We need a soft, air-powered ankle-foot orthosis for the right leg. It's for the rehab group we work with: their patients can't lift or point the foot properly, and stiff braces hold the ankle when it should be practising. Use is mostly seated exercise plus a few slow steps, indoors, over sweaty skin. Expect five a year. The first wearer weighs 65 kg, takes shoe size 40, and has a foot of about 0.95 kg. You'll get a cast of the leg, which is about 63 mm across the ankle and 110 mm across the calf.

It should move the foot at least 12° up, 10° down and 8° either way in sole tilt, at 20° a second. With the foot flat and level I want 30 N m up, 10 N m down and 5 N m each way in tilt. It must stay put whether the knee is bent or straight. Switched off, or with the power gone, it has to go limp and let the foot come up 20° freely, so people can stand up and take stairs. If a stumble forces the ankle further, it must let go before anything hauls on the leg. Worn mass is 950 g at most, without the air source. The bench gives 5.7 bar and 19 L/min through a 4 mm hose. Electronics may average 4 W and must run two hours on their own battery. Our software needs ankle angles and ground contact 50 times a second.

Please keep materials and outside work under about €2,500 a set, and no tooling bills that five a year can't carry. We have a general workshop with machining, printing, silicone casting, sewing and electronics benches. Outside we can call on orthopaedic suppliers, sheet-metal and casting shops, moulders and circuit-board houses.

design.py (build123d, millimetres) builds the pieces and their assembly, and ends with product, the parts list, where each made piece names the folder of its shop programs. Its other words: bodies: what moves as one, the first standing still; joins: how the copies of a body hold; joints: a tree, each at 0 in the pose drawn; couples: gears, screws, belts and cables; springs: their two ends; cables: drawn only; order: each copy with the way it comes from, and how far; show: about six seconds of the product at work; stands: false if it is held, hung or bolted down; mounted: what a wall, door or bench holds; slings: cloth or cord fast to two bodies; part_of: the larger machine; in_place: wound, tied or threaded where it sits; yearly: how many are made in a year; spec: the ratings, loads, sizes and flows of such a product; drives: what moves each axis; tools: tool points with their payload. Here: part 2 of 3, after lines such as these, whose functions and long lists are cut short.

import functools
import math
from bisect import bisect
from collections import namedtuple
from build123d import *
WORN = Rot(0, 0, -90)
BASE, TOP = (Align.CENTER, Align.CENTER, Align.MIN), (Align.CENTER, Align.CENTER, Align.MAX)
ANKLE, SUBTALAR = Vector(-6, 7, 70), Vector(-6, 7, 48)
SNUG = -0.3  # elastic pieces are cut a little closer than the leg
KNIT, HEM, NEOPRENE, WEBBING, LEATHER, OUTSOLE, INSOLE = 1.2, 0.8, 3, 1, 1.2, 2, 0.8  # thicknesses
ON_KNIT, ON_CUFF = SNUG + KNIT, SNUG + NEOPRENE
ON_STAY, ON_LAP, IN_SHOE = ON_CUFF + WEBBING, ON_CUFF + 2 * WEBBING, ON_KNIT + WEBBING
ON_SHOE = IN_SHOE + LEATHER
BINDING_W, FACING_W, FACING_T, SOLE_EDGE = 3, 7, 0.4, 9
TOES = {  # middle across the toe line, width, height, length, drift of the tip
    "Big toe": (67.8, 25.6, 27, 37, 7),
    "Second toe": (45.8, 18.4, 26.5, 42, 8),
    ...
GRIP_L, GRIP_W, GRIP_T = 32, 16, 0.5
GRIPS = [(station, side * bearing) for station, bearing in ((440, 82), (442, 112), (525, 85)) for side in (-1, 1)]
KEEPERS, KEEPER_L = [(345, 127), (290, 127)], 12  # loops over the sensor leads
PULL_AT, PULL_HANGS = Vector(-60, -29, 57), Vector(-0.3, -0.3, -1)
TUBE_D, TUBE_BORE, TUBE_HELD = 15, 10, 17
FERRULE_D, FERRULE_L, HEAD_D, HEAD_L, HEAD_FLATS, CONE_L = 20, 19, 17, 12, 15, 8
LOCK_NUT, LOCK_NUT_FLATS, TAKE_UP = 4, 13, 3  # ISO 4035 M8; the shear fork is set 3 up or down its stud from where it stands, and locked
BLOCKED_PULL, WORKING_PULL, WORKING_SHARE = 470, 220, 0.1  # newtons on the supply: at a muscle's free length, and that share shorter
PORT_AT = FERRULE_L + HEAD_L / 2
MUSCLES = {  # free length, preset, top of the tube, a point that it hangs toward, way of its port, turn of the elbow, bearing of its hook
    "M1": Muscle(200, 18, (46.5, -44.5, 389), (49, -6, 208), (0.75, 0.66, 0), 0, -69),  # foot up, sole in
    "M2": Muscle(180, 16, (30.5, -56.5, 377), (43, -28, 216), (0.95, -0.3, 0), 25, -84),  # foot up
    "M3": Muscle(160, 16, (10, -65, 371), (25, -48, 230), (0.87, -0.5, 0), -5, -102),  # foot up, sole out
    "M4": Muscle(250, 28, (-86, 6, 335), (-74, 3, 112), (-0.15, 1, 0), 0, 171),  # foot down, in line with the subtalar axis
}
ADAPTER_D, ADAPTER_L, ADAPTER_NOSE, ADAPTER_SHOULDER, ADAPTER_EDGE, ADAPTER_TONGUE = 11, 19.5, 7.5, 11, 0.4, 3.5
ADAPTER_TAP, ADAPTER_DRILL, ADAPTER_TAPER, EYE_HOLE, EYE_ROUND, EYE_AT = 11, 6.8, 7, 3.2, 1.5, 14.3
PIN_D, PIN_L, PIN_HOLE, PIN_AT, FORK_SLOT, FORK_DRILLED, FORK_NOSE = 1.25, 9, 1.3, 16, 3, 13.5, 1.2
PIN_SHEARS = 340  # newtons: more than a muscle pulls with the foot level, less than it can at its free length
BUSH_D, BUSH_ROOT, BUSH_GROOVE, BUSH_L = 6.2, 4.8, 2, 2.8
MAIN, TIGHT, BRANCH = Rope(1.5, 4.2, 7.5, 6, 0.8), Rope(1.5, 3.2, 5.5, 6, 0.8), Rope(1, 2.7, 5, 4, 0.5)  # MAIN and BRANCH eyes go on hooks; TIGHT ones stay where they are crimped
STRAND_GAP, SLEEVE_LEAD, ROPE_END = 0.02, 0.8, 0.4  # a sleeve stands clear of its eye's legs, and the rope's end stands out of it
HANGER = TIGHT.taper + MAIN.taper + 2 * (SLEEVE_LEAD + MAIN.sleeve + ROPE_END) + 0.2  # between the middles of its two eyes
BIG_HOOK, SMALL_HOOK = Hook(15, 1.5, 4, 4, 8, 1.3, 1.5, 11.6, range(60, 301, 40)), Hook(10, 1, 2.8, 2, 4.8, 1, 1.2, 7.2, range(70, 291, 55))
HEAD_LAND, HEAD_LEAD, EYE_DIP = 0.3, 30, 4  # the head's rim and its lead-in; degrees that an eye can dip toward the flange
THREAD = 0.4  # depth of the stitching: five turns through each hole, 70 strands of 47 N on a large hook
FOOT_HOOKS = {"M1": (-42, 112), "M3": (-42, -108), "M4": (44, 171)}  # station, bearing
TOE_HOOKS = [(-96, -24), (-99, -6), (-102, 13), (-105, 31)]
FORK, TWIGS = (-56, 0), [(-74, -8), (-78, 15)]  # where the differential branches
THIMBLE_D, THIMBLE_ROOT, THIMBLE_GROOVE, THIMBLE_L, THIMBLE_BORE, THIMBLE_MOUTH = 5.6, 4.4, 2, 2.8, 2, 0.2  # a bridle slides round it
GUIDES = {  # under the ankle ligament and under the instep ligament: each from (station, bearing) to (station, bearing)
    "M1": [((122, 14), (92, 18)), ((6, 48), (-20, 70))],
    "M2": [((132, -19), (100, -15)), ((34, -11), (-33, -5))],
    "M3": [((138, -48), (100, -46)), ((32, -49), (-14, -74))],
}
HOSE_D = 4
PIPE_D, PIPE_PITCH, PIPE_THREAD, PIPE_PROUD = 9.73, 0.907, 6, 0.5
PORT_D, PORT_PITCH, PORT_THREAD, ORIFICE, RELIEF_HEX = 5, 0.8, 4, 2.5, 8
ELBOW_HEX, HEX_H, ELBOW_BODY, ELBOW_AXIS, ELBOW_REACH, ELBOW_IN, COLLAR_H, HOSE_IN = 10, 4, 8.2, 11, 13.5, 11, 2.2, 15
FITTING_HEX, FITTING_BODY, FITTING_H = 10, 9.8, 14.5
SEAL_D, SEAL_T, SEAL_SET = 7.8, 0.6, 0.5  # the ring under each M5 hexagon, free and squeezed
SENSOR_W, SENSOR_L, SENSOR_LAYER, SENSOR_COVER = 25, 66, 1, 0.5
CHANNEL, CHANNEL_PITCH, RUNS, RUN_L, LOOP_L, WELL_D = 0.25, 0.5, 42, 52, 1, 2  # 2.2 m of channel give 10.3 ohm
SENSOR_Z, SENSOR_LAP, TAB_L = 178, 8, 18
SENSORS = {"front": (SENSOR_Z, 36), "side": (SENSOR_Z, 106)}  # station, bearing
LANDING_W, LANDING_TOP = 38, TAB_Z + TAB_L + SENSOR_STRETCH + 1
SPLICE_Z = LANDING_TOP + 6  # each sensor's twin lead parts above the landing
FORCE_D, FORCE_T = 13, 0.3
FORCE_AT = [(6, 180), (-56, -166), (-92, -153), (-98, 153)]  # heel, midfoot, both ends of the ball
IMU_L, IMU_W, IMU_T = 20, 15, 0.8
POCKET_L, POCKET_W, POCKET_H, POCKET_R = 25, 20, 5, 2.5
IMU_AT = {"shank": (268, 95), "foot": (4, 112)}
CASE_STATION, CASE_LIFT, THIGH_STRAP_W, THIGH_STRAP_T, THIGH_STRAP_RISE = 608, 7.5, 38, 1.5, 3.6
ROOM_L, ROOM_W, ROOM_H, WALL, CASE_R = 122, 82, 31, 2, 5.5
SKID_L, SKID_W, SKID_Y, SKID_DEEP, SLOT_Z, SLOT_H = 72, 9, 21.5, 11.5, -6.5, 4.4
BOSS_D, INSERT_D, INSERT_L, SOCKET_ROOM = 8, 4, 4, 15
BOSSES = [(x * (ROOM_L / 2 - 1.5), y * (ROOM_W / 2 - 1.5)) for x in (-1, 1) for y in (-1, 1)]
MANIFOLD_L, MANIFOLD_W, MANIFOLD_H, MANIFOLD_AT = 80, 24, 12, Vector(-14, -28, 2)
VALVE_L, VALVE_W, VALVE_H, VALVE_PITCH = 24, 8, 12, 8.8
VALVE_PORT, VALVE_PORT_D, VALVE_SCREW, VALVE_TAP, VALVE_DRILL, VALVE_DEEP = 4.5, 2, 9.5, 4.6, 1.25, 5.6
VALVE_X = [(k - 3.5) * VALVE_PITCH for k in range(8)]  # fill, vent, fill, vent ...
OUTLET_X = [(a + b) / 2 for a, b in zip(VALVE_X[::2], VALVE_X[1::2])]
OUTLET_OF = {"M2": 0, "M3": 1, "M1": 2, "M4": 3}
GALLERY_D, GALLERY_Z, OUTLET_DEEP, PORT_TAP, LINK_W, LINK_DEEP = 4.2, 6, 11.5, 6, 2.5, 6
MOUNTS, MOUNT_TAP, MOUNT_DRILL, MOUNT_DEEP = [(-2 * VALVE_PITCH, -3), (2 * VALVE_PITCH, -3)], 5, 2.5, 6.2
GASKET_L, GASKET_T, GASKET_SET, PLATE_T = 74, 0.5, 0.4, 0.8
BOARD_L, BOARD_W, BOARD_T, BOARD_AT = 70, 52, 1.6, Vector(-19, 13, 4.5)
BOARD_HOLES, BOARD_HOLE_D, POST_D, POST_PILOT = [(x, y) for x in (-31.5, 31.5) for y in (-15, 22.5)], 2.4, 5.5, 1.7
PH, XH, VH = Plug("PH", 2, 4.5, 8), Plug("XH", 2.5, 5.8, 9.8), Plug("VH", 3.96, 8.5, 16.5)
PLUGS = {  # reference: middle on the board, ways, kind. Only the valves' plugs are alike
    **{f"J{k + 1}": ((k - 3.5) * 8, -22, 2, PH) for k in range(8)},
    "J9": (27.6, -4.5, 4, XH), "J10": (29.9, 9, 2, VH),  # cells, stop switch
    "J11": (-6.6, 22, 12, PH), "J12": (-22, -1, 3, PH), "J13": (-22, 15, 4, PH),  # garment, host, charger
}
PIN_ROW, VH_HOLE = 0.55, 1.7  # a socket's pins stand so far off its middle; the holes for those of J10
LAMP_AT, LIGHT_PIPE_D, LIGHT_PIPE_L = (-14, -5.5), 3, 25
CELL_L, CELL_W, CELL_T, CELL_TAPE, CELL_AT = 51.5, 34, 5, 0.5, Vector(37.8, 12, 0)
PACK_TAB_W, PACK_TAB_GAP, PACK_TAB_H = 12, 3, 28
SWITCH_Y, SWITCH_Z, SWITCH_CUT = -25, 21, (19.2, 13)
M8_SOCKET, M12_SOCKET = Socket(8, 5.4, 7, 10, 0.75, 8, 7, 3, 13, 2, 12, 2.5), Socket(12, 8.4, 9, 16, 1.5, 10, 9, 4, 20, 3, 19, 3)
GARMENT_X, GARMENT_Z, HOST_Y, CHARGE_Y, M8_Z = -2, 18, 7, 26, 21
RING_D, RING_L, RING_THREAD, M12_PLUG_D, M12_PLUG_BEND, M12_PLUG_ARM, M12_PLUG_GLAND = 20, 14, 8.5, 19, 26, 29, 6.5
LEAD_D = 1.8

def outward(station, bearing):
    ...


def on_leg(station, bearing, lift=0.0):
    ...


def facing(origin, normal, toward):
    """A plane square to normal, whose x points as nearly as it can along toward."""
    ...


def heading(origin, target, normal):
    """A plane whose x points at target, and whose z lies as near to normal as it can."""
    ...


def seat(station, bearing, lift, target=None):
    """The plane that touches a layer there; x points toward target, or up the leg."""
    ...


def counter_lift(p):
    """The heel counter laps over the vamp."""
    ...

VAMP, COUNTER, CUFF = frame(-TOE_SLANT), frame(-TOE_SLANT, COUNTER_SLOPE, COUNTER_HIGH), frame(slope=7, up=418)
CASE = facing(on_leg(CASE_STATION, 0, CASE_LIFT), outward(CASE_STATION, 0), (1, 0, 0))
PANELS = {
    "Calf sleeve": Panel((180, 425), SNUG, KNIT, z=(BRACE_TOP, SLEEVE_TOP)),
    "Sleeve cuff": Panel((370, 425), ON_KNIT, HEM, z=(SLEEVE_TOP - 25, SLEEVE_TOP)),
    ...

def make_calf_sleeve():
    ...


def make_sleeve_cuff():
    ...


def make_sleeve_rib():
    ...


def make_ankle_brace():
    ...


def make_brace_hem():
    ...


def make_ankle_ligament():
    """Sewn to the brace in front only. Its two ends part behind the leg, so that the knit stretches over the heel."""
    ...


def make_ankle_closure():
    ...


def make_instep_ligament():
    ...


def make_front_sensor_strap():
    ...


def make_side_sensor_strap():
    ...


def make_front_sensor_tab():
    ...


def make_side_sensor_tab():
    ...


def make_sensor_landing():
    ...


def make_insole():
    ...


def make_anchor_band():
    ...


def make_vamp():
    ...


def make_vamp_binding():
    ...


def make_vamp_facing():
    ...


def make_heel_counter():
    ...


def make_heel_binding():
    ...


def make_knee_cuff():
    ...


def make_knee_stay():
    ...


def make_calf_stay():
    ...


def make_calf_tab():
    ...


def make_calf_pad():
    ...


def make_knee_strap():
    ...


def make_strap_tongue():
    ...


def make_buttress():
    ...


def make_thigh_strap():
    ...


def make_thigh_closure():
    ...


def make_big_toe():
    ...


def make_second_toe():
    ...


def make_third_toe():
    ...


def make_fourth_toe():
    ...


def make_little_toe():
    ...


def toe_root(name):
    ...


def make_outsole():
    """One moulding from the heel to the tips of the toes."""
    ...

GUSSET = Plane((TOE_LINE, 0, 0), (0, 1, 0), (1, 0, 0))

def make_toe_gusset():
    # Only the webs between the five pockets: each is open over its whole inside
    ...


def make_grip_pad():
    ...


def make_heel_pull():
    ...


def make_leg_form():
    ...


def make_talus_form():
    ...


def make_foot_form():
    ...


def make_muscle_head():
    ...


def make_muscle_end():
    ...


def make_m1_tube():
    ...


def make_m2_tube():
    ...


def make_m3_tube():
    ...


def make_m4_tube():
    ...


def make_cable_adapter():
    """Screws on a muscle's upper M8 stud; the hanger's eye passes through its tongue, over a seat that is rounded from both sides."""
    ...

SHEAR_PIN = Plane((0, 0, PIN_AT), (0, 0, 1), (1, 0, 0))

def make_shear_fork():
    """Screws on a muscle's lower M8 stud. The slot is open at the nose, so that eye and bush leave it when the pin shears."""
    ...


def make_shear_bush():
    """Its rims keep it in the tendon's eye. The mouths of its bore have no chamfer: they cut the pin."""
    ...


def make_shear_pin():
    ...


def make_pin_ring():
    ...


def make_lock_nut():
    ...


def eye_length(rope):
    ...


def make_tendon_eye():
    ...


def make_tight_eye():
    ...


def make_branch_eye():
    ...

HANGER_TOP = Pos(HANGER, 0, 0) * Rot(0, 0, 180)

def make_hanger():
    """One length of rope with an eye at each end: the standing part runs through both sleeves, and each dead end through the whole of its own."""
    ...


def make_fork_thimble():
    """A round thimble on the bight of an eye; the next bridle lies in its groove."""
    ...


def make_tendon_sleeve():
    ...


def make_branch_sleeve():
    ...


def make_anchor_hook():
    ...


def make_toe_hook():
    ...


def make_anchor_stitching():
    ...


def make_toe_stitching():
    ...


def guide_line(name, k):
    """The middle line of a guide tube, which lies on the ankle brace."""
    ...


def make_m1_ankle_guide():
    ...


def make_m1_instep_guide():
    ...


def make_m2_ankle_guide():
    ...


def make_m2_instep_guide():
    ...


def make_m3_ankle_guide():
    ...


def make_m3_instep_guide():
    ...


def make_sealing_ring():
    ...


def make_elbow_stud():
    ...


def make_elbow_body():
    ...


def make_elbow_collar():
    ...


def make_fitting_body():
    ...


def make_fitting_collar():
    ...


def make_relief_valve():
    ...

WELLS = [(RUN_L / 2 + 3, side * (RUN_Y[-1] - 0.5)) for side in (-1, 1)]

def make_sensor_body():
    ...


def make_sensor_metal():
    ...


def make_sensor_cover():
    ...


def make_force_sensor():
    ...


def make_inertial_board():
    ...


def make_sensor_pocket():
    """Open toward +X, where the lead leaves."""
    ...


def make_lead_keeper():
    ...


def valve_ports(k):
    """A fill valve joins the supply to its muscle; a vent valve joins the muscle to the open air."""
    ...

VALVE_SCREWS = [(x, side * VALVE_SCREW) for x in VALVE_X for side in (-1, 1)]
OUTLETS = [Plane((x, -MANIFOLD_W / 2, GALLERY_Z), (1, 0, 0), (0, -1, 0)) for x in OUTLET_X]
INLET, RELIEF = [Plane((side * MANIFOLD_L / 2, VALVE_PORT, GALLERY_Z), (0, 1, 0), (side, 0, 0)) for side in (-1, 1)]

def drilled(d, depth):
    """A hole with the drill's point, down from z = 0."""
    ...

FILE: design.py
def make_manifold():
    valve_hole, mount_hole, outlet_hole = drilled(VALVE_DRILL, VALVE_DEEP), drilled(MOUNT_DRILL, MOUNT_DEEP), drilled(GALLERY_D, OUTLET_DEEP)
    with BuildPart() as block:
        Box(MANIFOLD_L, MANIFOLD_W, MANIFOLD_H, align=BASE)
        with Locations(INLET):  # supply gallery
            Cylinder(GALLERY_D / 2, MANIFOLD_L, align=TOP, mode=Mode.SUBTRACT)
        with Locations(OUTLETS):
            add(outlet_hole, mode=Mode.SUBTRACT)
        with Locations(INLET, RELIEF, *OUTLETS):  # M5 ports
            Cylinder(PORT_D / 2, PORT_TAP, align=TOP, mode=Mode.SUBTRACT)
        with BuildSketch(Plane.XY.offset(MANIFOLD_H)):  # each link joins a muscle's two valves to its outlet
            with Locations([(x, 0) for x in OUTLET_X]):
                SlotCenterToCenter(VALVE_PITCH, LINK_W)
        extrude(amount=-LINK_DEEP, mode=Mode.SUBTRACT)
        for k in range(len(VALVE_X)):
            with Locations((*valve_ports(k)[1], MANIFOLD_H)):
                Cylinder(VALVE_PORT_D / 2, MANIFOLD_H if k % 2 else MANIFOLD_H - GALLERY_Z, align=TOP, mode=Mode.SUBTRACT)
        with Locations([(x, y, MANIFOLD_H) for x, y in VALVE_SCREWS]):  # M1.6
            add(valve_hole, mode=Mode.SUBTRACT)
            Cylinder(0.8, VALVE_TAP, align=TOP, mode=Mode.SUBTRACT)
        with Locations([Plane((x, y, 0), z_dir=(0, 0, -1)) for x, y in MOUNTS]):  # M3
            add(mount_hole, mode=Mode.SUBTRACT)
            Cylinder(1.5, MOUNT_TAP, align=TOP, mode=Mode.SUBTRACT)
    return block.part


def ported_sheet(thickness):
    with BuildPart() as sheet:
        with BuildSketch():
            RectangleRounded(GASKET_L, MANIFOLD_W, 1)
            with Locations([p for k in range(len(VALVE_X)) for p in valve_ports(k)] + VALVE_SCREWS):
                Circle(VALVE_PORT_D / 2, mode=Mode.SUBTRACT)
        extrude(amount=thickness)
    return sheet.part


def make_valve_gasket():
    return ported_sheet(GASKET_T)


def make_valve_plate():
    """Lies between two gaskets, and presses the lower one shut over the links where the valves leave a gap."""
    return ported_sheet(PLATE_T)


def solenoid_valve(port):
    with BuildPart() as valve:
        Box(VALVE_W, VALVE_L, VALVE_H, align=BASE)
        chamfer(valve.edges().filter_by(Axis.Y).group_by(Axis.Z)[-1], 0.6)
        with Locations((0, -VALVE_SCREW), (0, VALVE_SCREW)):
            Cylinder(0.9, VALVE_H, align=BASE, mode=Mode.SUBTRACT)
        with Locations((0, 0), (0, port)):
            Cylinder(VALVE_PORT_D / 2, 3, align=BASE, mode=Mode.SUBTRACT)
    return valve.part


def make_fill_valve():
    return solenoid_valve(VALVE_PORT)


def make_vent_valve():
    return solenoid_valve(-VALVE_PORT)


MANIFOLD, BOARD = Pos(MANIFOLD_AT), Pos(BOARD_AT)
SWITCH = Plane((ROOM_L / 2 + WALL, SWITCH_Y, SWITCH_Z), (0, 1, 0), (1, 0, 0))
GARMENT_PORT = Plane((GARMENT_X, ROOM_W / 2, GARMENT_Z), (1, 0, -1), (0, 1, 0))  # turned so that the leads leave toward the knee
HOST_PORT, CHARGE_PORT = [Plane((-ROOM_L / 2, y, M8_Z), (0, 1, 0), (-1, 0, 0)) for y in (HOST_Y, CHARGE_Y)]
GARMENT_PLUG = GARMENT_PORT.offset(M12_SOCKET.face - RING_THREAD)
LAMP = BOARD_AT + LAMP_AT


def make_case():
    with BuildPart() as case:
        with BuildSketch(Plane.XY.offset(-WALL)):
            RectangleRounded(ROOM_L + 2 * WALL, ROOM_W + 2 * WALL, CASE_R - WALL + 0.5)
        extrude(amount=ROOM_H + WALL)
        chamfer(case.faces().sort_by(Axis.Z)[0].edges(), 0.8)
        with BuildSketch():
            RectangleRounded(ROOM_L, ROOM_W, 2)
            with Locations(BOSSES):
                Circle(BOSS_D / 2, mode=Mode.SUBTRACT)
        extrude(amount=ROOM_H, mode=Mode.SUBTRACT)
        with Locations([(x, y, ROOM_H) for x, y in BOSSES]):
            Cylinder(INSERT_D / 2, INSERT_L + 2, align=TOP, mode=Mode.SUBTRACT)
        for side in (-1, 1):  # skids on the thigh, slotted for the strap
            with BuildSketch(Plane.XZ.offset(side * SKID_Y)):
                with Locations((0, -WALL)):
                    Trapezoid(SKID_L, SKID_DEEP - WALL, 50, rotation=180, align=(Align.CENTER, Align.MIN))
                with Locations((0, SLOT_Z)):
                    SlotOverall(THIGH_STRAP_W + 4, SLOT_H, mode=Mode.SUBTRACT)
            extrude(amount=SKID_W / 2, both=True)
        with Locations([(BOARD_AT.X + x, BOARD_AT.Y + y) for x, y in BOARD_HOLES]):  # posts of the board
            Cylinder(POST_D / 2, BOARD_AT.Z, align=BASE)
            with Locations((0, 0, -1)):
                Cylinder(POST_PILOT / 2, BOARD_AT.Z + 1, align=BASE, mode=Mode.SUBTRACT)
        with Locations((CELL_AT.X - CELL_W / 2 - 2, CELL_AT.Y)):  # fences of the cells
            Box(WALL, CELL_L - 12, 3 * CELL_T, align=BASE)
        with Locations((CELL_AT.X, CELL_AT.Y - CELL_L / 2 - 2)):
            Box(CELL_W - 12, WALL, 2 * CELL_T, align=BASE)
        with Locations(MANIFOLD):
            with Locations((0, -0.5)):  # plinth
                Box(MANIFOLD_L, MANIFOLD_W + 1, MANIFOLD_AT.Z, align=TOP)
            with Locations(MOUNTS):
                Cylinder(1.7, WALL, align=TOP, mode=Mode.SUBTRACT)
                with Locations((0, 0, -WALL)):
                    Cylinder(3.3, MANIFOLD_AT.Z, align=TOP, mode=Mode.SUBTRACT)
            with Locations([valve_ports(k)[1] for k in range(1, len(VALVE_X), 2)]):  # spent air
                Cylinder(1.5, MANIFOLD_AT.Z + WALL, align=TOP, mode=Mode.SUBTRACT)
            with Locations(INLET, *OUTLETS):  # a deep socket reaches each fitting from outside
                Cylinder(SOCKET_ROOM / 2, 12, align=BASE, mode=Mode.SUBTRACT)
        with Locations(SWITCH):
            Box(*SWITCH_CUT, 2 * WALL, align=TOP, mode=Mode.SUBTRACT)
        for port, socket in ((GARMENT_PORT, M12_SOCKET), (HOST_PORT, M8_SOCKET), (CHARGE_PORT, M8_SOCKET)):
            with Locations(port):
                Cylinder(socket.thread / 2 + 0.2, WALL, align=BASE, mode=Mode.SUBTRACT)
    return case.part


def make_lid():
    with BuildPart() as lid:
        with BuildSketch():
            RectangleRounded(ROOM_L + 2 * WALL, ROOM_W + 2 * WALL, CASE_R - WALL + 0.5)
        extrude(amount=WALL)
        chamfer(lid.faces().sort_by(Axis.Z)[-1].edges(), 0.6)
        with BuildSketch():  # the lip locates it
            RectangleRounded(ROOM_L - 0.8, ROOM_W - 0.8, 2)
            RectangleRounded(ROOM_L - 4, ROOM_W - 4, 1, mode=Mode.SUBTRACT)
            with Locations(BOSSES):
                Circle(BOSS_D / 2 + 1.5, mode=Mode.SUBTRACT)
        extrude(amount=-1)
        with Locations((LAMP.X, LAMP.Y)):
            Cylinder(LIGHT_PIPE_D / 2 + 0.1, WALL, align=BASE, mode=Mode.SUBTRACT)
        with Locations(BOSSES):
            Cylinder(1.7, WALL, align=BASE, mode=Mode.SUBTRACT)
        with Locations((MANIFOLD_AT.X, MANIFOLD_AT.Y)), GridLocations(VALVE_PITCH, 1, len(VALVE_X), 1):  # vents over the valves
            Box(2, 14, WALL, align=BASE, mode=Mode.SUBTRACT)
    return lid.part


def make_control_board():
    with BuildPart() as board:
        with BuildSketch():
            Rectangle(BOARD_L, BOARD_W)
            with Locations(BOARD_HOLES):
                Circle(BOARD_HOLE_D / 2, mode=Mode.SUBTRACT)
            with Locations(Vector(PLUGS["J10"][:2]) + (0, PIN_ROW)), GridLocations(VH.pitch, 1, 2, 1):
                Circle(VH_HOLE / 2, mode=Mode.SUBTRACT)
        extrude(amount=BOARD_T)
    return board.part


def plug(reference):
    _, _, ways, kind = PLUGS[reference]
    length = (ways - 1) * kind.pitch + (4.9 if kind == XH else 3.9)
    with BuildPart() as socket:
        Box(length, kind.width, kind.height - 2, align=BASE)
        Box(length - 0.1, kind.width - 1, kind.height, align=BASE)
        with Locations((0, 0, kind.height)), GridLocations(kind.pitch, 1, ways, 1):
            Box(1.3, 1.6, 2, align=TOP, mode=Mode.SUBTRACT)
    return socket.part


def make_two_way_plug():
    return plug("J1")


def make_pack_plug():
    return plug("J9")


def make_switch_plug():
    return plug("J10")


def make_twelve_way_plug():
    return plug("J11")


def make_three_way_plug():
    return plug("J12")


def make_four_way_plug():
    return plug("J13")


def panel_socket(socket, contacts):
    """The flange seats on z = 0, inside the wall."""
    with BuildPart() as body:
        Cylinder(socket.thread / 2, socket.face, align=BASE)
        chamfer(body.faces().sort_by(Axis.Z)[-1].edges(), 0.4)
        Cylinder(socket.flange / 2, socket.flange_t, align=TOP)
        Cylinder(socket.thread / 2, socket.tail, align=TOP)
        Cylinder(socket.core / 2 - 0.6, socket.tail + socket.cup, align=TOP)  # solder cups
        with Locations((0, 0, socket.face)):
            Cylinder(socket.mate / 2, socket.deep, align=TOP, mode=Mode.SUBTRACT)
        Cylinder(socket.core / 2, socket.face - 0.5, align=BASE)
        with Locations((0, 0, socket.face)), PolarLocations(socket.core / 3, contacts):
            Cylinder(0.5, socket.deep, align=TOP, mode=Mode.SUBTRACT)
    return body.part


def make_garment_socket():
    return panel_socket(M12_SOCKET, 12)


def make_host_socket():
    return panel_socket(M8_SOCKET, 3)


def make_charge_socket():
    return panel_socket(M8_SOCKET, 4)


def socket_nut(socket):
    with BuildPart() as nut:
        with BuildSketch():
            RegularPolygon(socket.nut / 2, 6, major_radius=False)
            Circle(socket.thread / 2, mode=Mode.SUBTRACT)
        extrude(amount=socket.nut_t)
    return nut.part


def make_large_socket_nut():
    return socket_nut(M12_SOCKET)


def make_small_socket_nut():
    return socket_nut(M8_SOCKET)


PLUG_ARM = Plane((0, 0, M12_PLUG_BEND), (0, 1, 0), (1, 0, 0))


def make_garment_plug():
    """All five leads end in its gland."""
    with BuildPart() as body:
        Cylinder(M12_SOCKET.mate / 2, RING_THREAD, align=BASE)
        chamfer(body.faces().sort_by(Axis.Z)[0].edges(), 0.4)
        with BuildSketch(Plane.XY.offset(RING_THREAD)):
            Circle(RING_D / 2)
            with PolarLocations(RING_D / 2, 24):
                Rectangle(0.7, 0.7, mode=Mode.SUBTRACT)
        extrude(amount=RING_L - RING_THREAD)
        with Locations((0, 0, RING_L)):
            Cylinder(M12_PLUG_D / 2, M12_PLUG_BEND - RING_L + M12_PLUG_D / 2, align=BASE)
        fillet(body.faces().sort_by(Axis.Z)[-1].edges(), 3)
        with Locations(PLUG_ARM):
            Cylinder(M12_PLUG_D / 2 - 1, M12_PLUG_ARM, align=BASE)
        with Locations(PLUG_ARM.offset(M12_PLUG_ARM)):
            Cylinder(M12_PLUG_GLAND / 2, 12, align=TOP, mode=Mode.SUBTRACT)
        Cylinder(M12_SOCKET.core / 2 + 0.15, RING_THREAD, align=BASE, mode=Mode.SUBTRACT)
    return body.part


def make_light_pipe():
    with BuildPart() as pipe:
        Cylinder(LIGHT_PIPE_D / 2 + 1, 1, align=BASE)
        fillet(pipe.faces().sort_by(Axis.Z)[-1].edges(), 0.8)
        Cylinder(LIGHT_PIPE_D / 2, LIGHT_PIPE_L, align=TOP)
    return pipe.part


def make_cell():
    """With its protection board at +Y."""
    with BuildPart() as cell:
        with Locations((0, -2.25)):
            Box(CELL_W, CELL_L - 4.5, CELL_T, align=BASE)
        fillet(cell.edges().filter_by(Axis.Y), 1.5)
        with Locations((0, CELL_L / 2 - 2.25, CELL_T / 2)):
            Box(CELL_W - 3, 4.5, 3.6)
    return cell.part


def make_cell_tape():
    with BuildPart() as tape:
        Box(CELL_W - 8, CELL_L - 16, CELL_TAPE, align=BASE)
    return tape.part


def make_pack_tape():
    """Under the lowest cell. Its dry tab stands up beside the pack, and pulling it stretches the tape free."""
    with BuildPart() as tape:
        add(make_cell_tape())
        Box(CELL_W / 2 + PACK_TAB_GAP, PACK_TAB_W, CELL_TAPE, align=(Align.MIN, Align.CENTER, Align.MIN))
        with Locations((CELL_W / 2 + PACK_TAB_GAP, 0)):
            Box(CELL_TAPE, PACK_TAB_W, PACK_TAB_H, align=BASE)
    return tape.part


def make_stop_switch():
    with BuildPart() as switch:
        Box(21, 15, 2, align=BASE)
        Box(19, 12.7, 11, align=TOP)
        with Locations((-3.5, 0, -11), (3.5, 0, -11)):
            Box(0.8, 4.8, 6.1, align=TOP)
        with BuildSketch(Plane.XZ):
            Polygon((-8.3, 2), (8.3, 2), (8.3, 5.1), (0, 3.1), (-8.3, 3.1), align=None)
        extrude(amount=5, both=True)
    return switch.part


def screw(d, length, head_d, head_h, key, domed=False):
    with BuildPart() as piece:
        Cylinder(head_d / 2, head_h, align=BASE)
        fillet(piece.faces().sort_by(Axis.Z)[-1].edges(), head_h * (0.75 if domed else 0.1))
        Cylinder(d / 2, length, align=TOP)
        with BuildSketch(Plane.XY.offset(head_h)):
            RegularPolygon(key / 2, 6, major_radius=False)
        extrude(amount=-0.55 * head_h, mode=Mode.SUBTRACT)
    return piece.part


def make_valve_screw():
    return screw(1.6, 16, 3, 1.6, 1.5)


def make_case_screw():
    return screw(3, 6, 5.7, 1.65, 2, domed=True)


def make_board_screw():
    with BuildPart() as piece:
        Cylinder(2.1, 1.8, align=BASE)
        fillet(piece.faces().sort_by(Axis.Z)[-1].edges(), 0.8)
        Cylinder(1.1, 4.7, align=TOP)
        with Locations((0, 0, -4.7)):
            Cone(0.2, 1.1, 1.8, align=TOP)
        with Locations((0, 0, 1.8)), PolarLocations(0, 2, angular_range=180):
            Box(2.2, 0.5, 1, align=TOP, mode=Mode.SUBTRACT)
    return piece.part


def make_insert():
    with BuildPart() as insert:
        Cylinder(INSERT_D / 2, INSERT_L, align=TOP)
        Cylinder(1.5, INSERT_L, align=TOP, mode=Mode.SUBTRACT)
    return insert.part


# ================================================================ rigging
def hook_seat(station, bearing, lift, target):
    """A hook that is stitched on there, with its bare side toward target."""
    return seat(station, bearing, lift + THREAD / 2, target)


def hooked(place, hook, rope, target):
    """The plane of an eye that lies in a hook's groove and is pulled toward target."""
    bight = place.from_local_coords((-(hook.neck + rope.d) / 2, 0, hook.thick + hook.groove / 2))
    rise = math.radians(max(90 - place.z_dir.get_angle(target - bight), -EYE_DIP))
    way = place.x_dir * math.cos(rise) + place.z_dir * math.sin(rise)
    return heading(bight + way * rope.bend, bight + way * 2 * rope.bend, place.z_dir)


def threaded(hole, axis, target, normal):
    """The plane of an eye in an adapter's hole, pulled toward target, and the way of that hole."""
    way = heading(hole, target, normal)
    across = axis.cross(way.z_dir).normalized()
    on_seat = EYE_ROUND + math.sqrt((TIGHT.bend - TIGHT.d / 2 - EYE_ROUND) ** 2 - (ADAPTER_TONGUE / 2 - EYE_ROUND) ** 2)
    middle = hole + facing(hole, across, way.x_dir).x_dir * (EYE_HOLE / 2 + on_seat)
    return heading(middle, target, way.z_dir), across


def pinned(pin, axis, target):
    """The plane of an eye round the bush in a fork, which is turned so that its slot faces target, and the way of its pin."""
    way = (target - pin).normalized()
    across = way.cross(axis).normalized()
    return Plane(pin + way * (TIGHT.bend - (TIGHT.d + BUSH_ROOT) / 2), way, across), across


def bridge(station, bearing):
    """The plane of a stretch sensor, which lies on its strap below and on its tab above."""
    reach = (SENSOR_L - SENSOR_LAP) / 2
    low, high = on_leg(station - reach, bearing, ON_KNIT + WEBBING), on_leg(station + reach, bearing, ON_KNIT + HEM + WEBBING)
    return heading((low + high) / 2, high, outward(station, bearing))


def along(place, x):
    return place.from_local_coords((x, 0, 0))


Rig = namedtuple("Rig", "axis head end tube elbow top_adapter fork top_hook hanger eye")


def rigged(name, target):
    """Places a muscle, its hook on the knee cuff or the calf tab at the hanger's length, and its lower eye toward target."""
    muscle = MUSCLES[name]
    top = Vector(muscle.top)
    axis = (top - Vector(muscle.aim)).normalized()
    bottom, away = top - axis * (muscle.length - muscle.preset), Vector(top.X, top.Y, 0).normalized()
    head = facing(top, axis, muscle.port)
    top_seat, low_seat = top + axis * (FERRULE_L + HEAD_L), bottom - axis * (FERRULE_L + CONE_L + TAKE_UP + LOCK_NUT)
    low, high, lift = (410, 480, ON_LAP + NEOPRENE) if name in GUIDES else (350, 405, ON_KNIT + HEM + WEBBING)
    middle = top_seat + axis * EYE_AT
    for _ in range(24):
        station = (low + high) / 2
        hook = hook_seat(station, muscle.hook, lift, middle)
        upper = hooked(hook, BIG_HOOK, MAIN, middle)
        lower, top_across = threaded(top_seat + axis * EYE_AT, axis, upper.origin, upper.z_dir)
        middle = lower.origin
        low, high = (station, high) if (upper.origin - middle).length < HANGER else (low, station)
    eye, low_across = pinned(low_seat - axis * PIN_AT, axis, target)
    elbow = Plane(head.from_local_coords((HEAD_FLATS / 2 + PIPE_PROUD, 0, PORT_AT)), axis, head.x_dir).location * Rot(0, 0, muscle.swivel)
    return Rig(axis, head, facing(bottom, -axis, away), facing(bottom - axis * TUBE_HELD, axis, away), Plane(elbow),
               Plane(top_seat, top_across, axis), Plane(low_seat, low_across, -axis), hook, lower, eye)


SHIN = list(GUIDES)
TUBES = {name: [guide_line(name, k) for k in (0, 1)] for name in GUIDES}
PULLED_TO = {name: TUBES[name][1] @ 1 for name in ("M1", "M3")} | {"M4": rigged("M4", on_leg(*FOOT_HOOKS["M4"], ON_SHOE)).eye.origin}
ANCHORS = {name: hook_seat(*place, ON_SHOE - THREAD, PULLED_TO[name]) for name, place in FOOT_HOOKS.items()}
ANCHOR_EYES = {name: hooked(ANCHORS[name], BIG_HOOK, MAIN, PULLED_TO[name]) for name in ANCHORS}
RIGS = {name: rigged(name, TUBES[name][0] @ 0 if name in SHIN else ANCHOR_EYES[name].origin) for name in MUSCLES}

# The differential: a bridle of the tendon's own rope slides round a thimble in the eye of M2's tendon, and a thinner bridle round one in each of its two eyes. These three eyes stand on edge.
FORK_AT, *TWIG_AT = [on_leg(*place, ON_KNIT + TIGHT.bend + TIGHT.d / 2 + 0.6) for place in (FORK, *TWIGS)]
BIGHT = -TIGHT.bend + 0.06  # the middle of a thimble, from that of its eye
FORK_EYE = heading(FORK_AT, TUBES["M2"][1] @ 1, Vector(0, 1, 0))
TWIG_EYES = [heading(p, along(FORK_EYE, 0), outward(*place).cross(FORK_AT - p)) for p, place in zip(TWIG_AT, TWIGS)]
THIMBLES = [Plane(along(eye, BIGHT), eye.x_dir, eye.y_dir) for eye in (FORK_EYE, *TWIG_EYES)]
TOE_ANCHORS = [hook_seat(*place, ON_SHOE + FACING_T, TWIG_AT[k // 2]) for k, place in enumerate(TOE_HOOKS)]
TOE_EYES = [hooked(place, SMALL_HOOK, BRANCH, TWIG_AT[k // 2]) for k, place in enumerate(TOE_ANCHORS)]

HOOKS = [*(rig.top_hook for rig in RIGS.values()), *ANCHORS.values()]
TIGHT_EYES = [*(rig.eye for rig in RIGS.values()), FORK_EYE, *TWIG_EYES]
SENSOR_AT = {name: bridge(*place) for name, place in SENSORS.items()}
IMU_PLACES = {"shank": seat(*IMU_AT["shank"], ON_KNIT - 0.1), "foot": seat(*IMU_AT["foot"], lambda p: counter_lift(p) + LEATHER - 0.1)}
FORCE_PLACES = [seat(*place, IN_SHOE - FORCE_T - 0.03) for place in FORCE_AT]
CELLS = [Pos(CELL_AT + (0, 0, k * (CELL_T + CELL_TAPE))) for k in range(3)]
PULL_PLACE = heading(PULL_AT, PULL_AT + PULL_HANGS, Vector(1, -1, 0))
*PORTS, RELIEF_PORT = [MANIFOLD * port.offset(SEAL_SET).location for port in (*OUTLETS, INLET, RELIEF)]


def worn(place):
    return WORN * place.location


def sewn(name):
    return worn(PANELS[name].frame)


def toe_place(name):
    return worn(VAMP) * toe_root(name)


def cased(place=Pos()):
    return worn(CASE) * place


def plugged(reference):
    return cased(BOARD * Pos(*PLUGS[reference][:2], BOARD_T))


def sleeve_on(rope):
    return Pos(rope.taper + SLEEVE_LEAD + rope.sleeve / 2, 0, 0)


if __name__ == "__main__":
    grip_pad, head, end, adapter, hook, toe_hook = make_grip_pad(), make_muscle_head(), make_muscle_end(), make_cable_adapter(), make_anchor_hook(), make_toe_hook()
    elbow_stud, elbow_body, elbow_collar, fitting_body, fitting_collar = make_elbow_stud(), make_elbow_body(), make_elbow_collar(), make_fitting_body(), make_fitting_collar()
    hanger, eye, branch_eye, sleeve, branch_sleeve = make_hanger(), make_tendon_eye(), make_branch_eye(), make_tendon_sleeve(), make_branch_sleeve()
    sensor_body, sensor_metal, sensor_cover, force_sensor = make_sensor_body(), make_sensor_metal(), make_sensor_cover(), make_force_sensor()
    inertial_board, pocket, fill_valve, vent_valve, cell, tape = make_inertial_board(), make_sensor_pocket(), make_fill_valve(), make_vent_valve(), make_cell(), make_cell_tape()
    valve_screw, case_screw, board_screw, insert, plug_2, socket_nut_m8 = make_valve_screw(), make_case_screw(), make_board_screw(), make_insert(), make_two_way_plug(), make_small_socket_nut()
    stitching, toe_stitching, sealing_ring, keeper, gasket = make_anchor_stitching(), make_toe_stitching(), make_sealing_ring(), make_lead_keeper(), make_valve_gasket()

    tight_eye, thimble, lock_nut = make_tight_eye(), make_fork_thimble(), make_lock_nut()
    shear_fork, shear_bush, shear_pin, pin_ring = make_shear_fork(), make_shear_bush(), make_shear_pin(), make_pin_ring()
    VALVES = MANIFOLD * Pos(0, 0, MANIFOLD_H + 2 * GASKET_SET + PLATE_T)
    assembly = Compound(children=[
        WORN * make_leg_form(),  # Leg form-1
        WORN * make_talus_form(),  # Talus form-1
        WORN * make_foot_form(),  # Foot form-1
        sewn("Calf sleeve") * make_calf_sleeve(),  # Calf sleeve-1
        sewn("Sleeve cuff") * make_sleeve_cuff(),  # Sleeve cuff-1
        sewn("Sleeve rib") * make_sleeve_rib(),  # Sleeve rib-1
        sewn("Ankle brace") * make_ankle_brace(),  # Ankle brace-1
        sewn("Brace hem") * make_brace_hem(),  # Brace hem-1
        sewn("Ankle ligament") * make_ankle_ligament(),  # Ankle ligament-1
        sewn("Ankle closure") * make_ankle_closure(),  # Ankle closure-1
        sewn("Instep ligament") * make_instep_ligament(),  # Instep ligament-1
        sewn("Front sensor strap") * make_front_sensor_strap(),  # Front sensor strap-1
        sewn("Side sensor strap") * make_side_sensor_strap(),  # Side sensor strap-1
        sewn("Front sensor tab") * make_front_sensor_tab(),  # Front sensor tab-1
        sewn("Side sensor tab") * make_side_sensor_tab(),  # Side sensor tab-1
        sewn("Sensor landing") * make_sensor_landing(),  # Sensor landing-1
        sewn("Insole") * make_insole(),  # Insole-1
        sewn("Anchor band") * make_anchor_band(),  # Anchor band-1
        sewn("Vamp") * make_vamp(),  # Vamp-1
        sewn("Vamp binding") * make_vamp_binding(),  # Vamp binding-1
        sewn("Vamp facing") * make_vamp_facing(),  # Vamp facing-1
        sewn("Heel counter") * make_heel_counter(),  # Heel counter-1
        sewn("Heel binding") * make_heel_binding(),  # Heel binding-1
        sewn("Outsole") * make_outsole(),  # Outsole-1
        sewn("Knee cuff") * make_knee_cuff(),  # Knee cuff-1
        sewn("Knee stay") * make_knee_stay(),  # Knee stay-1
        sewn("Calf stay") * make_calf_stay(),  # Calf stay-1
        sewn("Calf tab") * make_calf_tab(),  # Calf tab-1
        sewn("Calf pad") * make_calf_pad(),  # Calf pad-1
        sewn("Knee strap") * make_knee_strap(),  # Knee strap-1
        sewn("Strap tongue") * make_strap_tongue(),  # Strap tongue-1
        sewn("Buttress") * make_buttress(),  # Buttress-1
        sewn("Thigh strap") * make_thigh_strap(),  # Thigh strap-1
        sewn("Thigh closure") * make_thigh_closure(),  # Thigh closure-1
        worn(VAMP) * GUSSET.location * make_toe_gusset(),  # Toe gusset-1
        toe_place("Big toe") * make_big_toe(),  # Big toe-1
        toe_place("Second toe") * make_second_toe(),  # Second toe-1
        toe_place("Third toe") * make_third_toe(),  # Third toe-1
        toe_place("Fourth toe") * make_fourth_toe(),  # Fourth toe-1
        toe_place("Little toe") * make_little_toe(),  # Little toe-1
        worn(PULL_PLACE) * make_heel_pull(),  # Heel pull-1
        *[worn(seat(*place, SNUG - GRIP_T / 2)) * grip_pad for place in GRIPS],  # Grip pad
        *[worn(rig.head) * head for rig in RIGS.values()],  # Muscle head
        *[worn(rig.end) * end for rig in RIGS.values()],  # Muscle end
        worn(RIGS["M1"].tube) * make_m1_tube(),  # M1 tube-1
        worn(RIGS["M2"].tube) * make_m2_tube(),  # M2 tube-1
        worn(RIGS["M3"].tube) * make_m3_tube(),  # M3 tube-1
        worn(RIGS["M4"].tube) * make_m4_tube(),  # M4 tube-1
        *[worn(rig.top_adapter) * adapter for rig in RIGS.values()],  # Cable adapter
        *[worn(rig.fork) * shear_fork for rig in RIGS.values()],  # Shear fork
        *[worn(rig.fork) * SHEAR_PIN.location * shear_bush for rig in RIGS.values()],  # Shear bush
        *[worn(rig.fork) * SHEAR_PIN.location * shear_pin for rig in RIGS.values()],  # Shear pin
        *[worn(rig.fork.offset(PIN_AT)) * pin_ring for rig in RIGS.values()],  # Pin ring
        *[worn(rig.fork.offset(-LOCK_NUT)) * lock_nut for rig in RIGS.values()],  # Lock nut
        *[worn(rig.elbow) * elbow_stud for rig in RIGS.values()],  # Elbow stud
        *[worn(rig.elbow) * elbow_body for rig in RIGS.values()],  # Elbow body
        *[worn(rig.elbow) * elbow_collar for rig in RIGS.values()],  # Elbow collar
        *[worn(place) * hook for place in HOOKS],  # Anchor hook
        *[worn(place) * stitching for place in HOOKS],  # Anchor stitching
        *[worn(place) * toe_stitching for place in TOE_ANCHORS],  # Toe stitching
        *[worn(place) * toe_hook for place in TOE_ANCHORS],  # Toe hook
        *[worn(rig.hanger) * hanger for rig in RIGS.values()],  # Hanger
        *[worn(place) * tight_eye for place in TIGHT_EYES],  # Tight eye
        *[worn(place) * eye for place in ANCHOR_EYES.values()],  # Tendon eye
        *[worn(place) * sleeve_on(TIGHT) * sleeve for place in TIGHT_EYES],  # Tendon sleeve
        *[worn(place) * sleeve_on(MAIN) * sleeve for place in ANCHOR_EYES.values()],  # Tendon sleeve
        *[worn(rig.hanger) * sleeve_on(TIGHT) * sleeve for rig in RIGS.values()],  # Tendon sleeve
        *[worn(rig.hanger) * HANGER_TOP * sleeve_on(MAIN) * sleeve for rig in RIGS.values()],  # Tendon sleeve
        *[worn(place) * thimble for place in THIMBLES],  # Fork thimble
        *[worn(place) * branch_eye for place in TOE_EYES],  # Branch eye
        *[worn(place) * sleeve_on(BRANCH) * branch_sleeve for place in TOE_EYES],  # Branch sleeve
        WORN * make_m1_ankle_guide(),  # M1 ankle guide-1
        WORN * make_m1_instep_guide(),  # M1 instep guide-1
        WORN * make_m2_ankle_guide(),  # M2 ankle guide-1
        WORN * make_m2_instep_guide(),  # M2 instep guide-1
        WORN * make_m3_ankle_guide(),  # M3 ankle guide-1
        WORN * make_m3_instep_guide(),  # M3 instep guide-1
        *[worn(place) * sensor_body for place in SENSOR_AT.values()],  # Sensor body
        *[worn(place) * sensor_metal for place in SENSOR_AT.values()],  # Sensor metal
        *[worn(place.offset(SENSOR_LAYER)) * sensor_cover for place in SENSOR_AT.values()],  # Sensor cover
        *[worn(place) * force_sensor for place in FORCE_PLACES],  # Force sensor
        *[worn(place) * inertial_board for place in IMU_PLACES.values()],  # Inertial board
        *[worn(place) * pocket for place in IMU_PLACES.values()],  # Sensor pocket
        *[worn(seat(*place, ON_KNIT - 0.2)) * Pos((KEEPER_L - POCKET_L) / 2, 0, 0) * keeper for place in KEEPERS],  # Lead keeper
        cased() * make_case(),  # Case-1
        cased(Pos(0, 0, ROOM_H)) * make_lid(),  # Lid-1
        *[cased(Pos(x, y, ROOM_H)) * insert for x, y in BOSSES],  # Insert
        *[cased(Pos(x, y, ROOM_H + WALL)) * case_screw for x, y in BOSSES],  # Case screw
        *[cased(MANIFOLD * Pos(x, y, -WALL) * Rot(180, 0, 0)) * case_screw for x, y in MOUNTS],  # Case screw
        cased(MANIFOLD) * make_manifold(),  # Manifold-1
        *[cased(MANIFOLD * Pos(0, 0, MANIFOLD_H + z)) * gasket for z in (0, GASKET_SET + PLATE_T)],  # Valve gasket
        cased(MANIFOLD * Pos(0, 0, MANIFOLD_H + GASKET_SET)) * make_valve_plate(),  # Valve plate-1
        *[cased(VALVES * Pos(x, 0, 0)) * fill_valve for x in VALVE_X[::2]],  # Fill valve
        *[cased(VALVES * Pos(x, 0, 0)) * vent_valve for x in VALVE_X[1::2]],  # Vent valve
        *[cased(VALVES * Pos(x, y, VALVE_H)) * valve_screw for x, y in VALVE_SCREWS],  # Valve screw
        *[cased(port) * fitting_body for port in PORTS],  # Fitting body
        *[cased(port) * fitting_collar for port in PORTS],  # Fitting collar
        cased(RELIEF_PORT) * make_relief_valve(),  # Relief valve-1
        *[cased(port) * sealing_ring for port in (*PORTS, RELIEF_PORT)],  # Sealing ring
        cased(BOARD) * make_control_board(),  # Control board-1
        *[cased(BOARD * Pos(x, y, BOARD_T)) * board_screw for x, y in BOARD_HOLES],  # Board screw
        *[plugged(f"J{k + 1}") * plug_2 for k in range(len(VALVE_X))],  # Two-way plug
        plugged("J9") * make_pack_plug(),  # Pack plug-1
        plugged("J10") * make_switch_plug(),  # Switch plug-1
        plugged("J11") * make_twelve_way_plug(),  # Twelve-way plug-1
        plugged("J12") * make_three_way_plug(),  # Three-way plug-1
        plugged("J13") * make_four_way_plug(),  # Four-way plug-1
        cased(CELLS[0]) * make_pack_tape(),  # Pack tape-1
        *[cased(place) * tape for place in CELLS[1:]],  # Cell tape
        *[cased(place * Pos(0, 0, CELL_TAPE)) * cell for place in CELLS],  # Cell
        cased(SWITCH.location) * make_stop_switch(),  # Stop switch-1
        cased(GARMENT_PORT.location) * make_garment_socket(),  # Garment socket-1
        cased(GARMENT_PORT.offset(WALL).location) * make_large_socket_nut(),  # Large socket nut-1
        cased(GARMENT_PLUG.location) * make_garment_plug(),  # Garment plug-1
        cased(HOST_PORT.location) * make_host_socket(),  # Host socket-1
        cased(CHARGE_PORT.location) * make_charge_socket(),  # Charge socket-1
        *[cased(port.offset(WALL).location) * socket_nut_m8 for port in (HOST_PORT, CHARGE_PORT)],  # Small socket nut
        cased(Pos(LAMP.X, LAMP.Y, ROOM_H + WALL)) * make_light_pipe(),  # Light pipe-1
    ])


# ================================================================ the product
def world(v):
    """A place or a way of the wearer's, in the product's frame."""
    x, y, z = Vector(v)
    return [round(y, 3), round(-x, 3), round(z, 3)]


def in_case(x, y, z):
    return CASE.from_local_coords((x, y, z))


def way_in_case(x, y, z):
    return in_case(x, y, z) - CASE.origin


def copies(name, count, first=1):
    return [f"{name}-{k}" for k in range(first, first + count)]


def cable(d, finish, *stops):
    """Stops are (body, point, way) or (body, point); without a way, the cable runs smoothly through."""
    points = [Vector(stop[1]) for stop in stops]
    ways = [Vector(stop[2]) if len(stop) > 2 else (points[min(k + 1, len(points) - 1)] - p).normalized() + (p - points[max(k - 1, 0)]).normalized() if 0 < k < len(points) - 1
            else points[min(k + 1, len(points) - 1)] - points[max(k - 1, 0)] for k, (stop, p) in enumerate(zip(stops, points))]
    return {"d": d, "finish": finish, "through": [[stop[0], world(p), world(way.normalized())] for stop, p, way in zip(stops, points, ways)]}


def tail(body, eye, rope, way=1):
    """Where the running rope leaves (1) or enters (-1) an eye's sleeve."""
    return body, eye.from_local_coords((eye_length(rope), way * (rope.d + STRAND_GAP) / 2, 0)), eye.x_dir * way


def guided(body, tube):
    return [(body, tube @ t, tube % t) for t in (0, 0.5, 1)]


FOOT_EYES = ANCHOR_EYES | {"M2": FORK_EYE}
TILTERS = ("M1", "M3")  # their stroke is the sum of what the ankle and the subtalar joint ask


def tendon(name):
    """From the muscle through its guides to the shoe; where it spans the joint it goes with the talus."""
    upper, lower = (guided(body, tube) for body, tube in zip(("shank", "foot"), TUBES[name])) if name in SHIN else ([], [])
    start = tail(f"{name} end", RIGS[name].eye, TIGHT)
    free = [(f"{name} tube", start[1] + start[2] * MAIN.sleeve, start[2])] if name in TILTERS else []
    above, below = [start, *free, *upper], [*lower, tail("foot", FOOT_EYES[name], MAIN if name in ANCHORS else TIGHT, -1)]
    return [*above, ("talus", above[-1][1] + (below[0][1] - above[-1][1]) * 2 / 3), *below]


def stroke(name, at, axis):
    """Millimetres that a muscle shortens for a degree of the foot about an axis: its tendon's lever arm."""
    stops = [stop for stop in tendon(name) if stop[0] != "talus"]
    k = next(k for k, stop in enumerate(stops) if stop[0] == "foot")
    pull = (stops[k - 1][1] - stops[k][1]).normalized()
    share = 1 if name in SHIN else pull.dot(RIGS[name].axis)  # M4's tendon has no guide, and leaves its muscle at a slant
    return round(math.radians(pull.dot(Vector(axis).cross(stops[k][1] - at))) / share, 2)


UP_AXIS, IN_AXIS = (0, -1, 0), (1, 0, 0)  # foot up; sole in
STROKES = {name: (stroke(name, ANKLE, UP_AXIS), stroke(name, SUBTALAR, IN_AXIS)) for name in MUSCLES}


def torque(names, axis, angle):
    """N m that these muscles give on the supply about the ankle (0) or the subtalar joint (1), with the foot at that angle: a muscle's pull falls as it shortens, and can't pass what its pin bears."""
    shares = {name: (MUSCLES[name].preset + STROKES[name][axis] * angle) / MUSCLES[name].length for name in names}
    return round(sum(min(PIN_SHEARS, BLOCKED_PULL - (BLOCKED_PULL - WORKING_PULL) * share / WORKING_SHARE) * abs(math.degrees(STROKES[name][axis])) / 1000 for name, share in shares.items()))


def slide(name, on, moves, low, high, ratio):
    rig, ends = RIGS[name[:2]], sorted((low * ratio, high * ratio))
    return {"name": name, "type": "slide", "on": on, "moves": moves, "at": world(rig.end.origin), "axis": world(rig.axis), "range": [math.floor(ends[0]), math.ceil(ends[1])]}


def bridle(rope, thimble, a, b):
    """From one eye, round the groove of a thimble, to the other."""
    reach = (THIMBLE_ROOT + rope.d) / 2
    side = thimble.y_dir * math.copysign(1, thimble.y_dir.dot(b.origin - a.origin))
    wrap = [("foot", thimble.origin + (thimble.x_dir * math.cos(t) + side * math.sin(t)) * reach, side * math.cos(t) - thimble.x_dir * math.sin(t)) for t in map(math.radians, (-55, 0, 55))]
    return cable(rope.d, "stainless steel", tail("foot", a, rope), *wrap, tail("foot", b, rope, -1))


HOSE_WAYS = {  # slack for the knee
    "M1": [(54, -47, 465), (30, -60, 494), (-30, -82, 538)],
    "M2": [(24, -80, 448), (-8, -82, 459), (-66, -86, 476), (-130, -98, 505)],
    "M3": [(12, -80, 458), (-24, -78, 492), (-95, -94, 530)],
    "M4": [(-64, 50, 420), (-22, 70, 465), (-32, 67, 535), (-50, 10, 580), (-85, -85, 588)],  # close by the knee's axis
}


def hose(name):
    elbow, port = RIGS[name].elbow, MANIFOLD_AT + OUTLETS[OUTLET_OF[name]].origin
    mouth, inward = SEAL_SET + FITTING_H + COLLAR_H, way_in_case(0, 1, 0)
    return cable(HOSE_D, "white plastic", *[("shank", elbow.from_local_coords((x, 0, ELBOW_AXIS)), elbow.x_dir) for x in (ELBOW_REACH - ELBOW_IN, ELBOW_REACH + 2 * HOSE_D)],
                 *[("shank", p) for p in HOSE_WAYS[name]], *[("shank", in_case(*(port - (0, y, 0))), inward) for y in (mouth + 2 * HOSE_D, mouth - HOSE_IN)])


def at_plug(ref, way, pin=0.0):
    """A lead as it leaves (1) or enters (-1) a plug."""
    x, y, _, kind = PLUGS[ref]
    return "shank", in_case(*(BOARD_AT + (x + pin * kind.pitch, y, BOARD_T + kind.height - 1))), way_in_case(0, 0, way)


def inside(x, y, z, *way):
    return ("shank", in_case(x, y, z), way_in_case(*way)) if way else ("shank", in_case(x, y, z))


def at_socket(port, socket):
    """A lead as it leaves a panel socket's solder cups."""
    return inside(*port.offset(-socket.tail - socket.cup).origin, *-port.z_dir)


def leg_lead(place, last, *end):
    """From the garment plug down the inner side of the leg as far as station last; place: its rank in the bundle."""
    turn, bearing = math.radians(72 * place), 122 + 2.6 * place
    gland = [inside(*GARMENT_PLUG.from_local_coords(PLUG_ARM.from_local_coords((1.9 * math.sin(turn), 1.9 * math.cos(turn), M12_PLUG_ARM + z))), *GARMENT_PLUG.x_dir) for z in (-11, 4)]
    bow = [(568, 68, 7), (525, 55, 6.5), (491, 62, 7), (476, 94, 12)]  # round the front of the knee's axis, so that the leg can straighten
    down = [*bow, (440, bearing, 10), (400, bearing, 3.2), (345, bearing, 2.2), (290, bearing, 2.2), (235, bearing + 6, 2.8), (190, bearing + 12, 3.2), (150, bearing + 14, 2.3), (112, bearing + 14, 5.6)]
    return cable(LEAD_D, "black rubber", *gland, *[("shank", on_leg(station, b + (2.2 * place if station > 450 else 0), lift)) for station, b, lift in down if station >= last], *end)


def wells(name):
    return [SENSOR_AT[name].from_local_coords((x, y, SENSOR_LAYER - CHANNEL / 2)) for x, y in WELLS]


def cell_tab(k, pole, way):
    return inside(CELL_AT.X + 3 * pole * (-1) ** k, CELL_AT.Y + CELL_L / 2, (k + 1) * (CELL_T + CELL_TAPE) - CELL_T / 2, 0, way, 0)


def pack_lead(pin, colour, k, pole):
    """From a cell's tab over the pack to J9."""
    x, z = CELL_AT.X + 3 * pole * (-1) ** k + (k - 1) * 1.2, 22 + 1.2 * pin
    socket = BOARD_AT + (PLUGS["J9"][0] + (pin - 1.5) * XH.pitch, PLUGS["J9"][1], BOARD_T + XH.height - 1)
    return cable(1, colour, cell_tab(k, pole, 1), inside(x, ROOM_W / 2 - 1.2, 18, 0, 0, 1), inside(x - 3, 30, z), inside(socket.X + 8, socket.Y + 3, 27 - pin), inside(*socket, 0, 0, -1))


def switch_tab(side, way):
    return "shank", CASE.from_local_coords(SWITCH.from_local_coords((3.5 * side, 0, -17))), way_in_case(-way, 0, 0)


SPLICES = {"front": on_leg(SPLICE_Z, 60, 2.6), "side": on_leg(SPLICE_Z, 116, 2.6), "insole": on_leg(-8, 150, ON_KNIT + WEBBING / 2)}

# Rails
#   cells, 3 in series with their two taps, 11.1 V, 1 A at most -> J9 -> fuse -> J10 -> stop switch -> valve rail, 8 x 39 mA -> 3.3 V regulator (controller, amplifiers, inertial boards, insole: 35 mA)
#   with the switch off nothing draws, the fill valves shut and the vent valves open, so the muscles go slack
#   charge socket, M8, 4 ways, for a 3-cell balance charger at 0.5 A -> J13 -> a fuse in each live pole -> J9; the lid stays on
#   host socket, M8, 3 ways, for an isolated 3.3 V serial lead -> J12 -> controller: targets, zeroing and programs go in, the readings come out
#   garment socket, M12, 12 ways <- J11; its plug and the four push-in hoses part the garment from the case
#   M2, M3, M1, M4: fill and vent valves on J1 to J8, each on its own MOSFET with a flyback diode, by a red and a black lead
#   from that plug: inertial boards, I2C and 3.3 V, four cores each; insole, five cores to four dividers
#   stretch sensors, in series at about 10 mA: a twin lead each, read by an INA333
#   air, 570 kPa from the bench: inlet -> gallery and relief valve -> fill valve -> hose -> muscle -> vent valve -> holes in the case's floor
CABLES = [
    *[cable(MAIN.d, "stainless steel", *tendon(name)) for name in MUSCLES],
    bridle(TIGHT, THIMBLES[0], *TWIG_EYES),
    *[bridle(BRANCH, THIMBLES[k + 1], *TOE_EYES[2 * k:2 * k + 2]) for k in (0, 1)],
    *[hose(name) for name in MUSCLES],
    cable(HOSE_D, "white plastic", *[inside(MANIFOLD_AT.X - MANIFOLD_L / 2 - x, MANIFOLD_AT.Y + VALVE_PORT, MANIFOLD_AT.Z + GALLERY_Z, -1, 0, 0) for x in (SEAL_SET + FITTING_H + COLLAR_H - HOSE_IN, 35)]),  # to the bench
    cable(3, "black fabric", ("foot", on_leg(66, -150, 4.5), (-1, -1, 1.2)), ("foot", (-54, -21, 68)), *[("foot", PULL_PLACE.offset(z).origin, PULL_PLACE.z_dir) for z in (-3, 3)],
          ("foot", (-50, -28, 64)), ("foot", on_leg(63, -132, 4.5), (1, 1, -0.2))),  # draw cord
    *[cable(0.9, colour, at_plug(f"J{k + 1}", 1, side / 2), inside(MANIFOLD_AT.X + x + side * 1.2, MANIFOLD_AT.Y + VALVE_L / 2, MANIFOLD_AT.Z + MANIFOLD_H + VALVE_H - 3, 0, -1, 0))
      for k, x in enumerate(VALVE_X) for side, colour in ((-1, "red plastic"), (1, "black plastic"))],
    pack_lead(0, "black plastic", 0, -1), pack_lead(1, "white plastic", 0, 1), pack_lead(2, "yellow plastic", 1, 1), pack_lead(3, "red plastic", 2, 1),
    *[cable(1, "red plastic", cell_tab(k, 1, 1), cell_tab(k + 1, -1, -1)) for k in (0, 1)],
    *[cable(1, "red plastic", at_plug("J10", 1, side / 2), inside(22, 14 + 2 * side, 29), inside(33, SWITCH_Y + 9 + 3.5 * side, SWITCH_Z + 3), switch_tab(side, -1)) for side in (-1, 1)],
    cable(3, "grey plastic", at_socket(GARMENT_PORT, M12_SOCKET), inside(GARMENT_X - 11, 16, 21, -1, 0, 0.2), inside(BOARD_AT.X + PLUGS["J11"][0], 25, 24, 0, 1, 0), at_plug("J11", -1)),
    *[cable(2, "grey plastic", at_socket(port, M8_SOCKET), at_plug(reference, -1)) for port, reference in ((HOST_PORT, "J12"), (CHARGE_PORT, "J13"))],
    leg_lead(0, 340, ("shank", along(IMU_PLACES["shank"].offset(2.2), IMU_L / 2), -IMU_PLACES["shank"].x_dir)),
    leg_lead(1, 290, ("shank", on_leg(SPLICE_Z + 12, 120, 2.3)), ("shank", on_leg(SPLICE_Z, 98, 2.8)), ("shank", on_leg(SPLICE_Z, 78, 2.8)), ("shank", SPLICES["front"])),
    leg_lead(2, 290, ("shank", on_leg(SPLICE_Z + 18, 126, 2.3)), ("shank", SPLICES["side"])),
    leg_lead(3, 0, ("shank", on_leg(86, 110, 4)), ("foot", on_leg(62, 125, 6)), ("foot", along(IMU_PLACES["foot"].offset(2.2), IMU_L / 2), -IMU_PLACES["foot"].x_dir)),
    leg_lead(4, 0, ("shank", on_leg(88, 120, 3)), ("foot", on_leg(70, 140, 2.2))),  # both bow toward the ankle's axis, for slack
    *[cable(0.6, "black rubber", ("shank", SPLICES[name]), ("shank", well + SENSOR_AT[name].z_dir * 2.5 + (0, 0, 5)), ("shank", well, -SENSOR_AT[name].z_dir)) for name in SENSORS for well in wells(name)],
    cable(0.6, "black rubber", ("foot", on_leg(70, 140, 2.2)), *[("foot", on_leg(*p, ON_KNIT + WEBBING / 2)) for p in ((48, 140), (22, 145))], ("foot", SPLICES["insole"])),  # flat, five cores; two go on to each sensor
    *[cable(0.3, "black rubber", ("foot", SPLICES["insole"]), *[("foot", on_leg(-8 + (station + 8) * k / 4, 180 if k < 4 else bearing, IN_SHOE)) for k in range(1, 5)]) for station, bearing in FORCE_AT],
]


def made(name, material, finish, **more):
    return {name: {"folder": name.lower().replace(" ", "_"), "material": material, "finish": finish, **more}}


def bought(name, what, material, finish, grams, **more):
    return {name: {"bought": what, "material": material, "finish": finish, "grams": grams, **more}}


def thread(male, d, pitch, start, end):
    return {"male": male, "d": d, "pitch": pitch, "from": list(start), "to": list(end)}


FORM = "jointed leg form, size 40, in the wearer's place"
MUSCLE = "fluidic muscle actuator, 10 bore, 630 N, 8 bar, 25% contraction (DMSP-10 type), cut to length"
ELBOW, FITTING = "miniature push-in elbow R1/8, taper thread with sealant, 4 mm tube, swivelling, 10 bar", "push-in pneumatic fitting M5, 4 mm tube, straight, 10 bar"
PORT_STUD = [thread(True, PORT_D, PORT_PITCH, (0, 0, 0), (0, 0, -PORT_THREAD))]
BLACK, NAVY, HIDE = "#1f1d26 fabric", "#1d1c2c fabric", "#302d36 leather"
SLEEVE, BRACE = "knitted compression calf sleeve, size M", "elastic ankle support with open toe, size M"
SHOE = "five-toed leather shoe with rubber sole and draw cord, size 40, right"
SLEEVE_PARTS, BRACE_PARTS = {"Calf sleeve": 43, "Sleeve cuff": 3.5, "Sleeve rib": 1.1}, {"Ankle brace": 41, "Brace hem": 1.4}  # grams
UPPER, BINDINGS = {"Vamp": 20, "Heel counter": 14, "Vamp facing": 1.1, "Toe gusset": 0.7, **dict.fromkeys(TOES, 2.7)}, {"Vamp binding": 0.4, "Heel binding": 0.4}
TAPES = {  # what each is cut from, grams
    "Ankle ligament": ("nylon webbing 25 x 1, with hook tape on one end", 3), "Ankle closure": ("loop tape 25", 2.2), "Instep ligament": ("nylon webbing 38 x 1", 3.4),
    "Knee stay": ("nylon webbing 38 x 1", 7.3), "Anchor band": ("nylon webbing 25 x 1", 5.8), "Calf tab": ("nylon webbing 25 x 1", 1.2), "Sensor landing": (f"loop tape {LANDING_W}", 1.4),
    "Front sensor strap": ("nylon tape 10 x 1", 0.6), "Side sensor strap": ("nylon tape 10 x 1", 0.6), "Front sensor tab": ("hook tape 12", 0.1), "Side sensor tab": ("hook tape 12", 0.1),
    "Thigh strap": ("nylon webbing 38 x 1.5", 9), "Thigh closure": ("hook-and-loop tape 38", 5.4),
}
ANKLE_GUIDES, INSTEP_GUIDES = ([f"{name} {place} guide" for name in SHIN] for place in ("ankle", "instep"))
PLUG_PIECES = {"Two-way plug": ("J1", 0.3), "Pack plug": ("J9", 1), "Switch plug": ("J10", 1.5), "Twelve-way plug": ("J11", 1.8), "Three-way plug": ("J12", 0.45), "Four-way plug": ("J13", 0.6)}
PIECES = {}
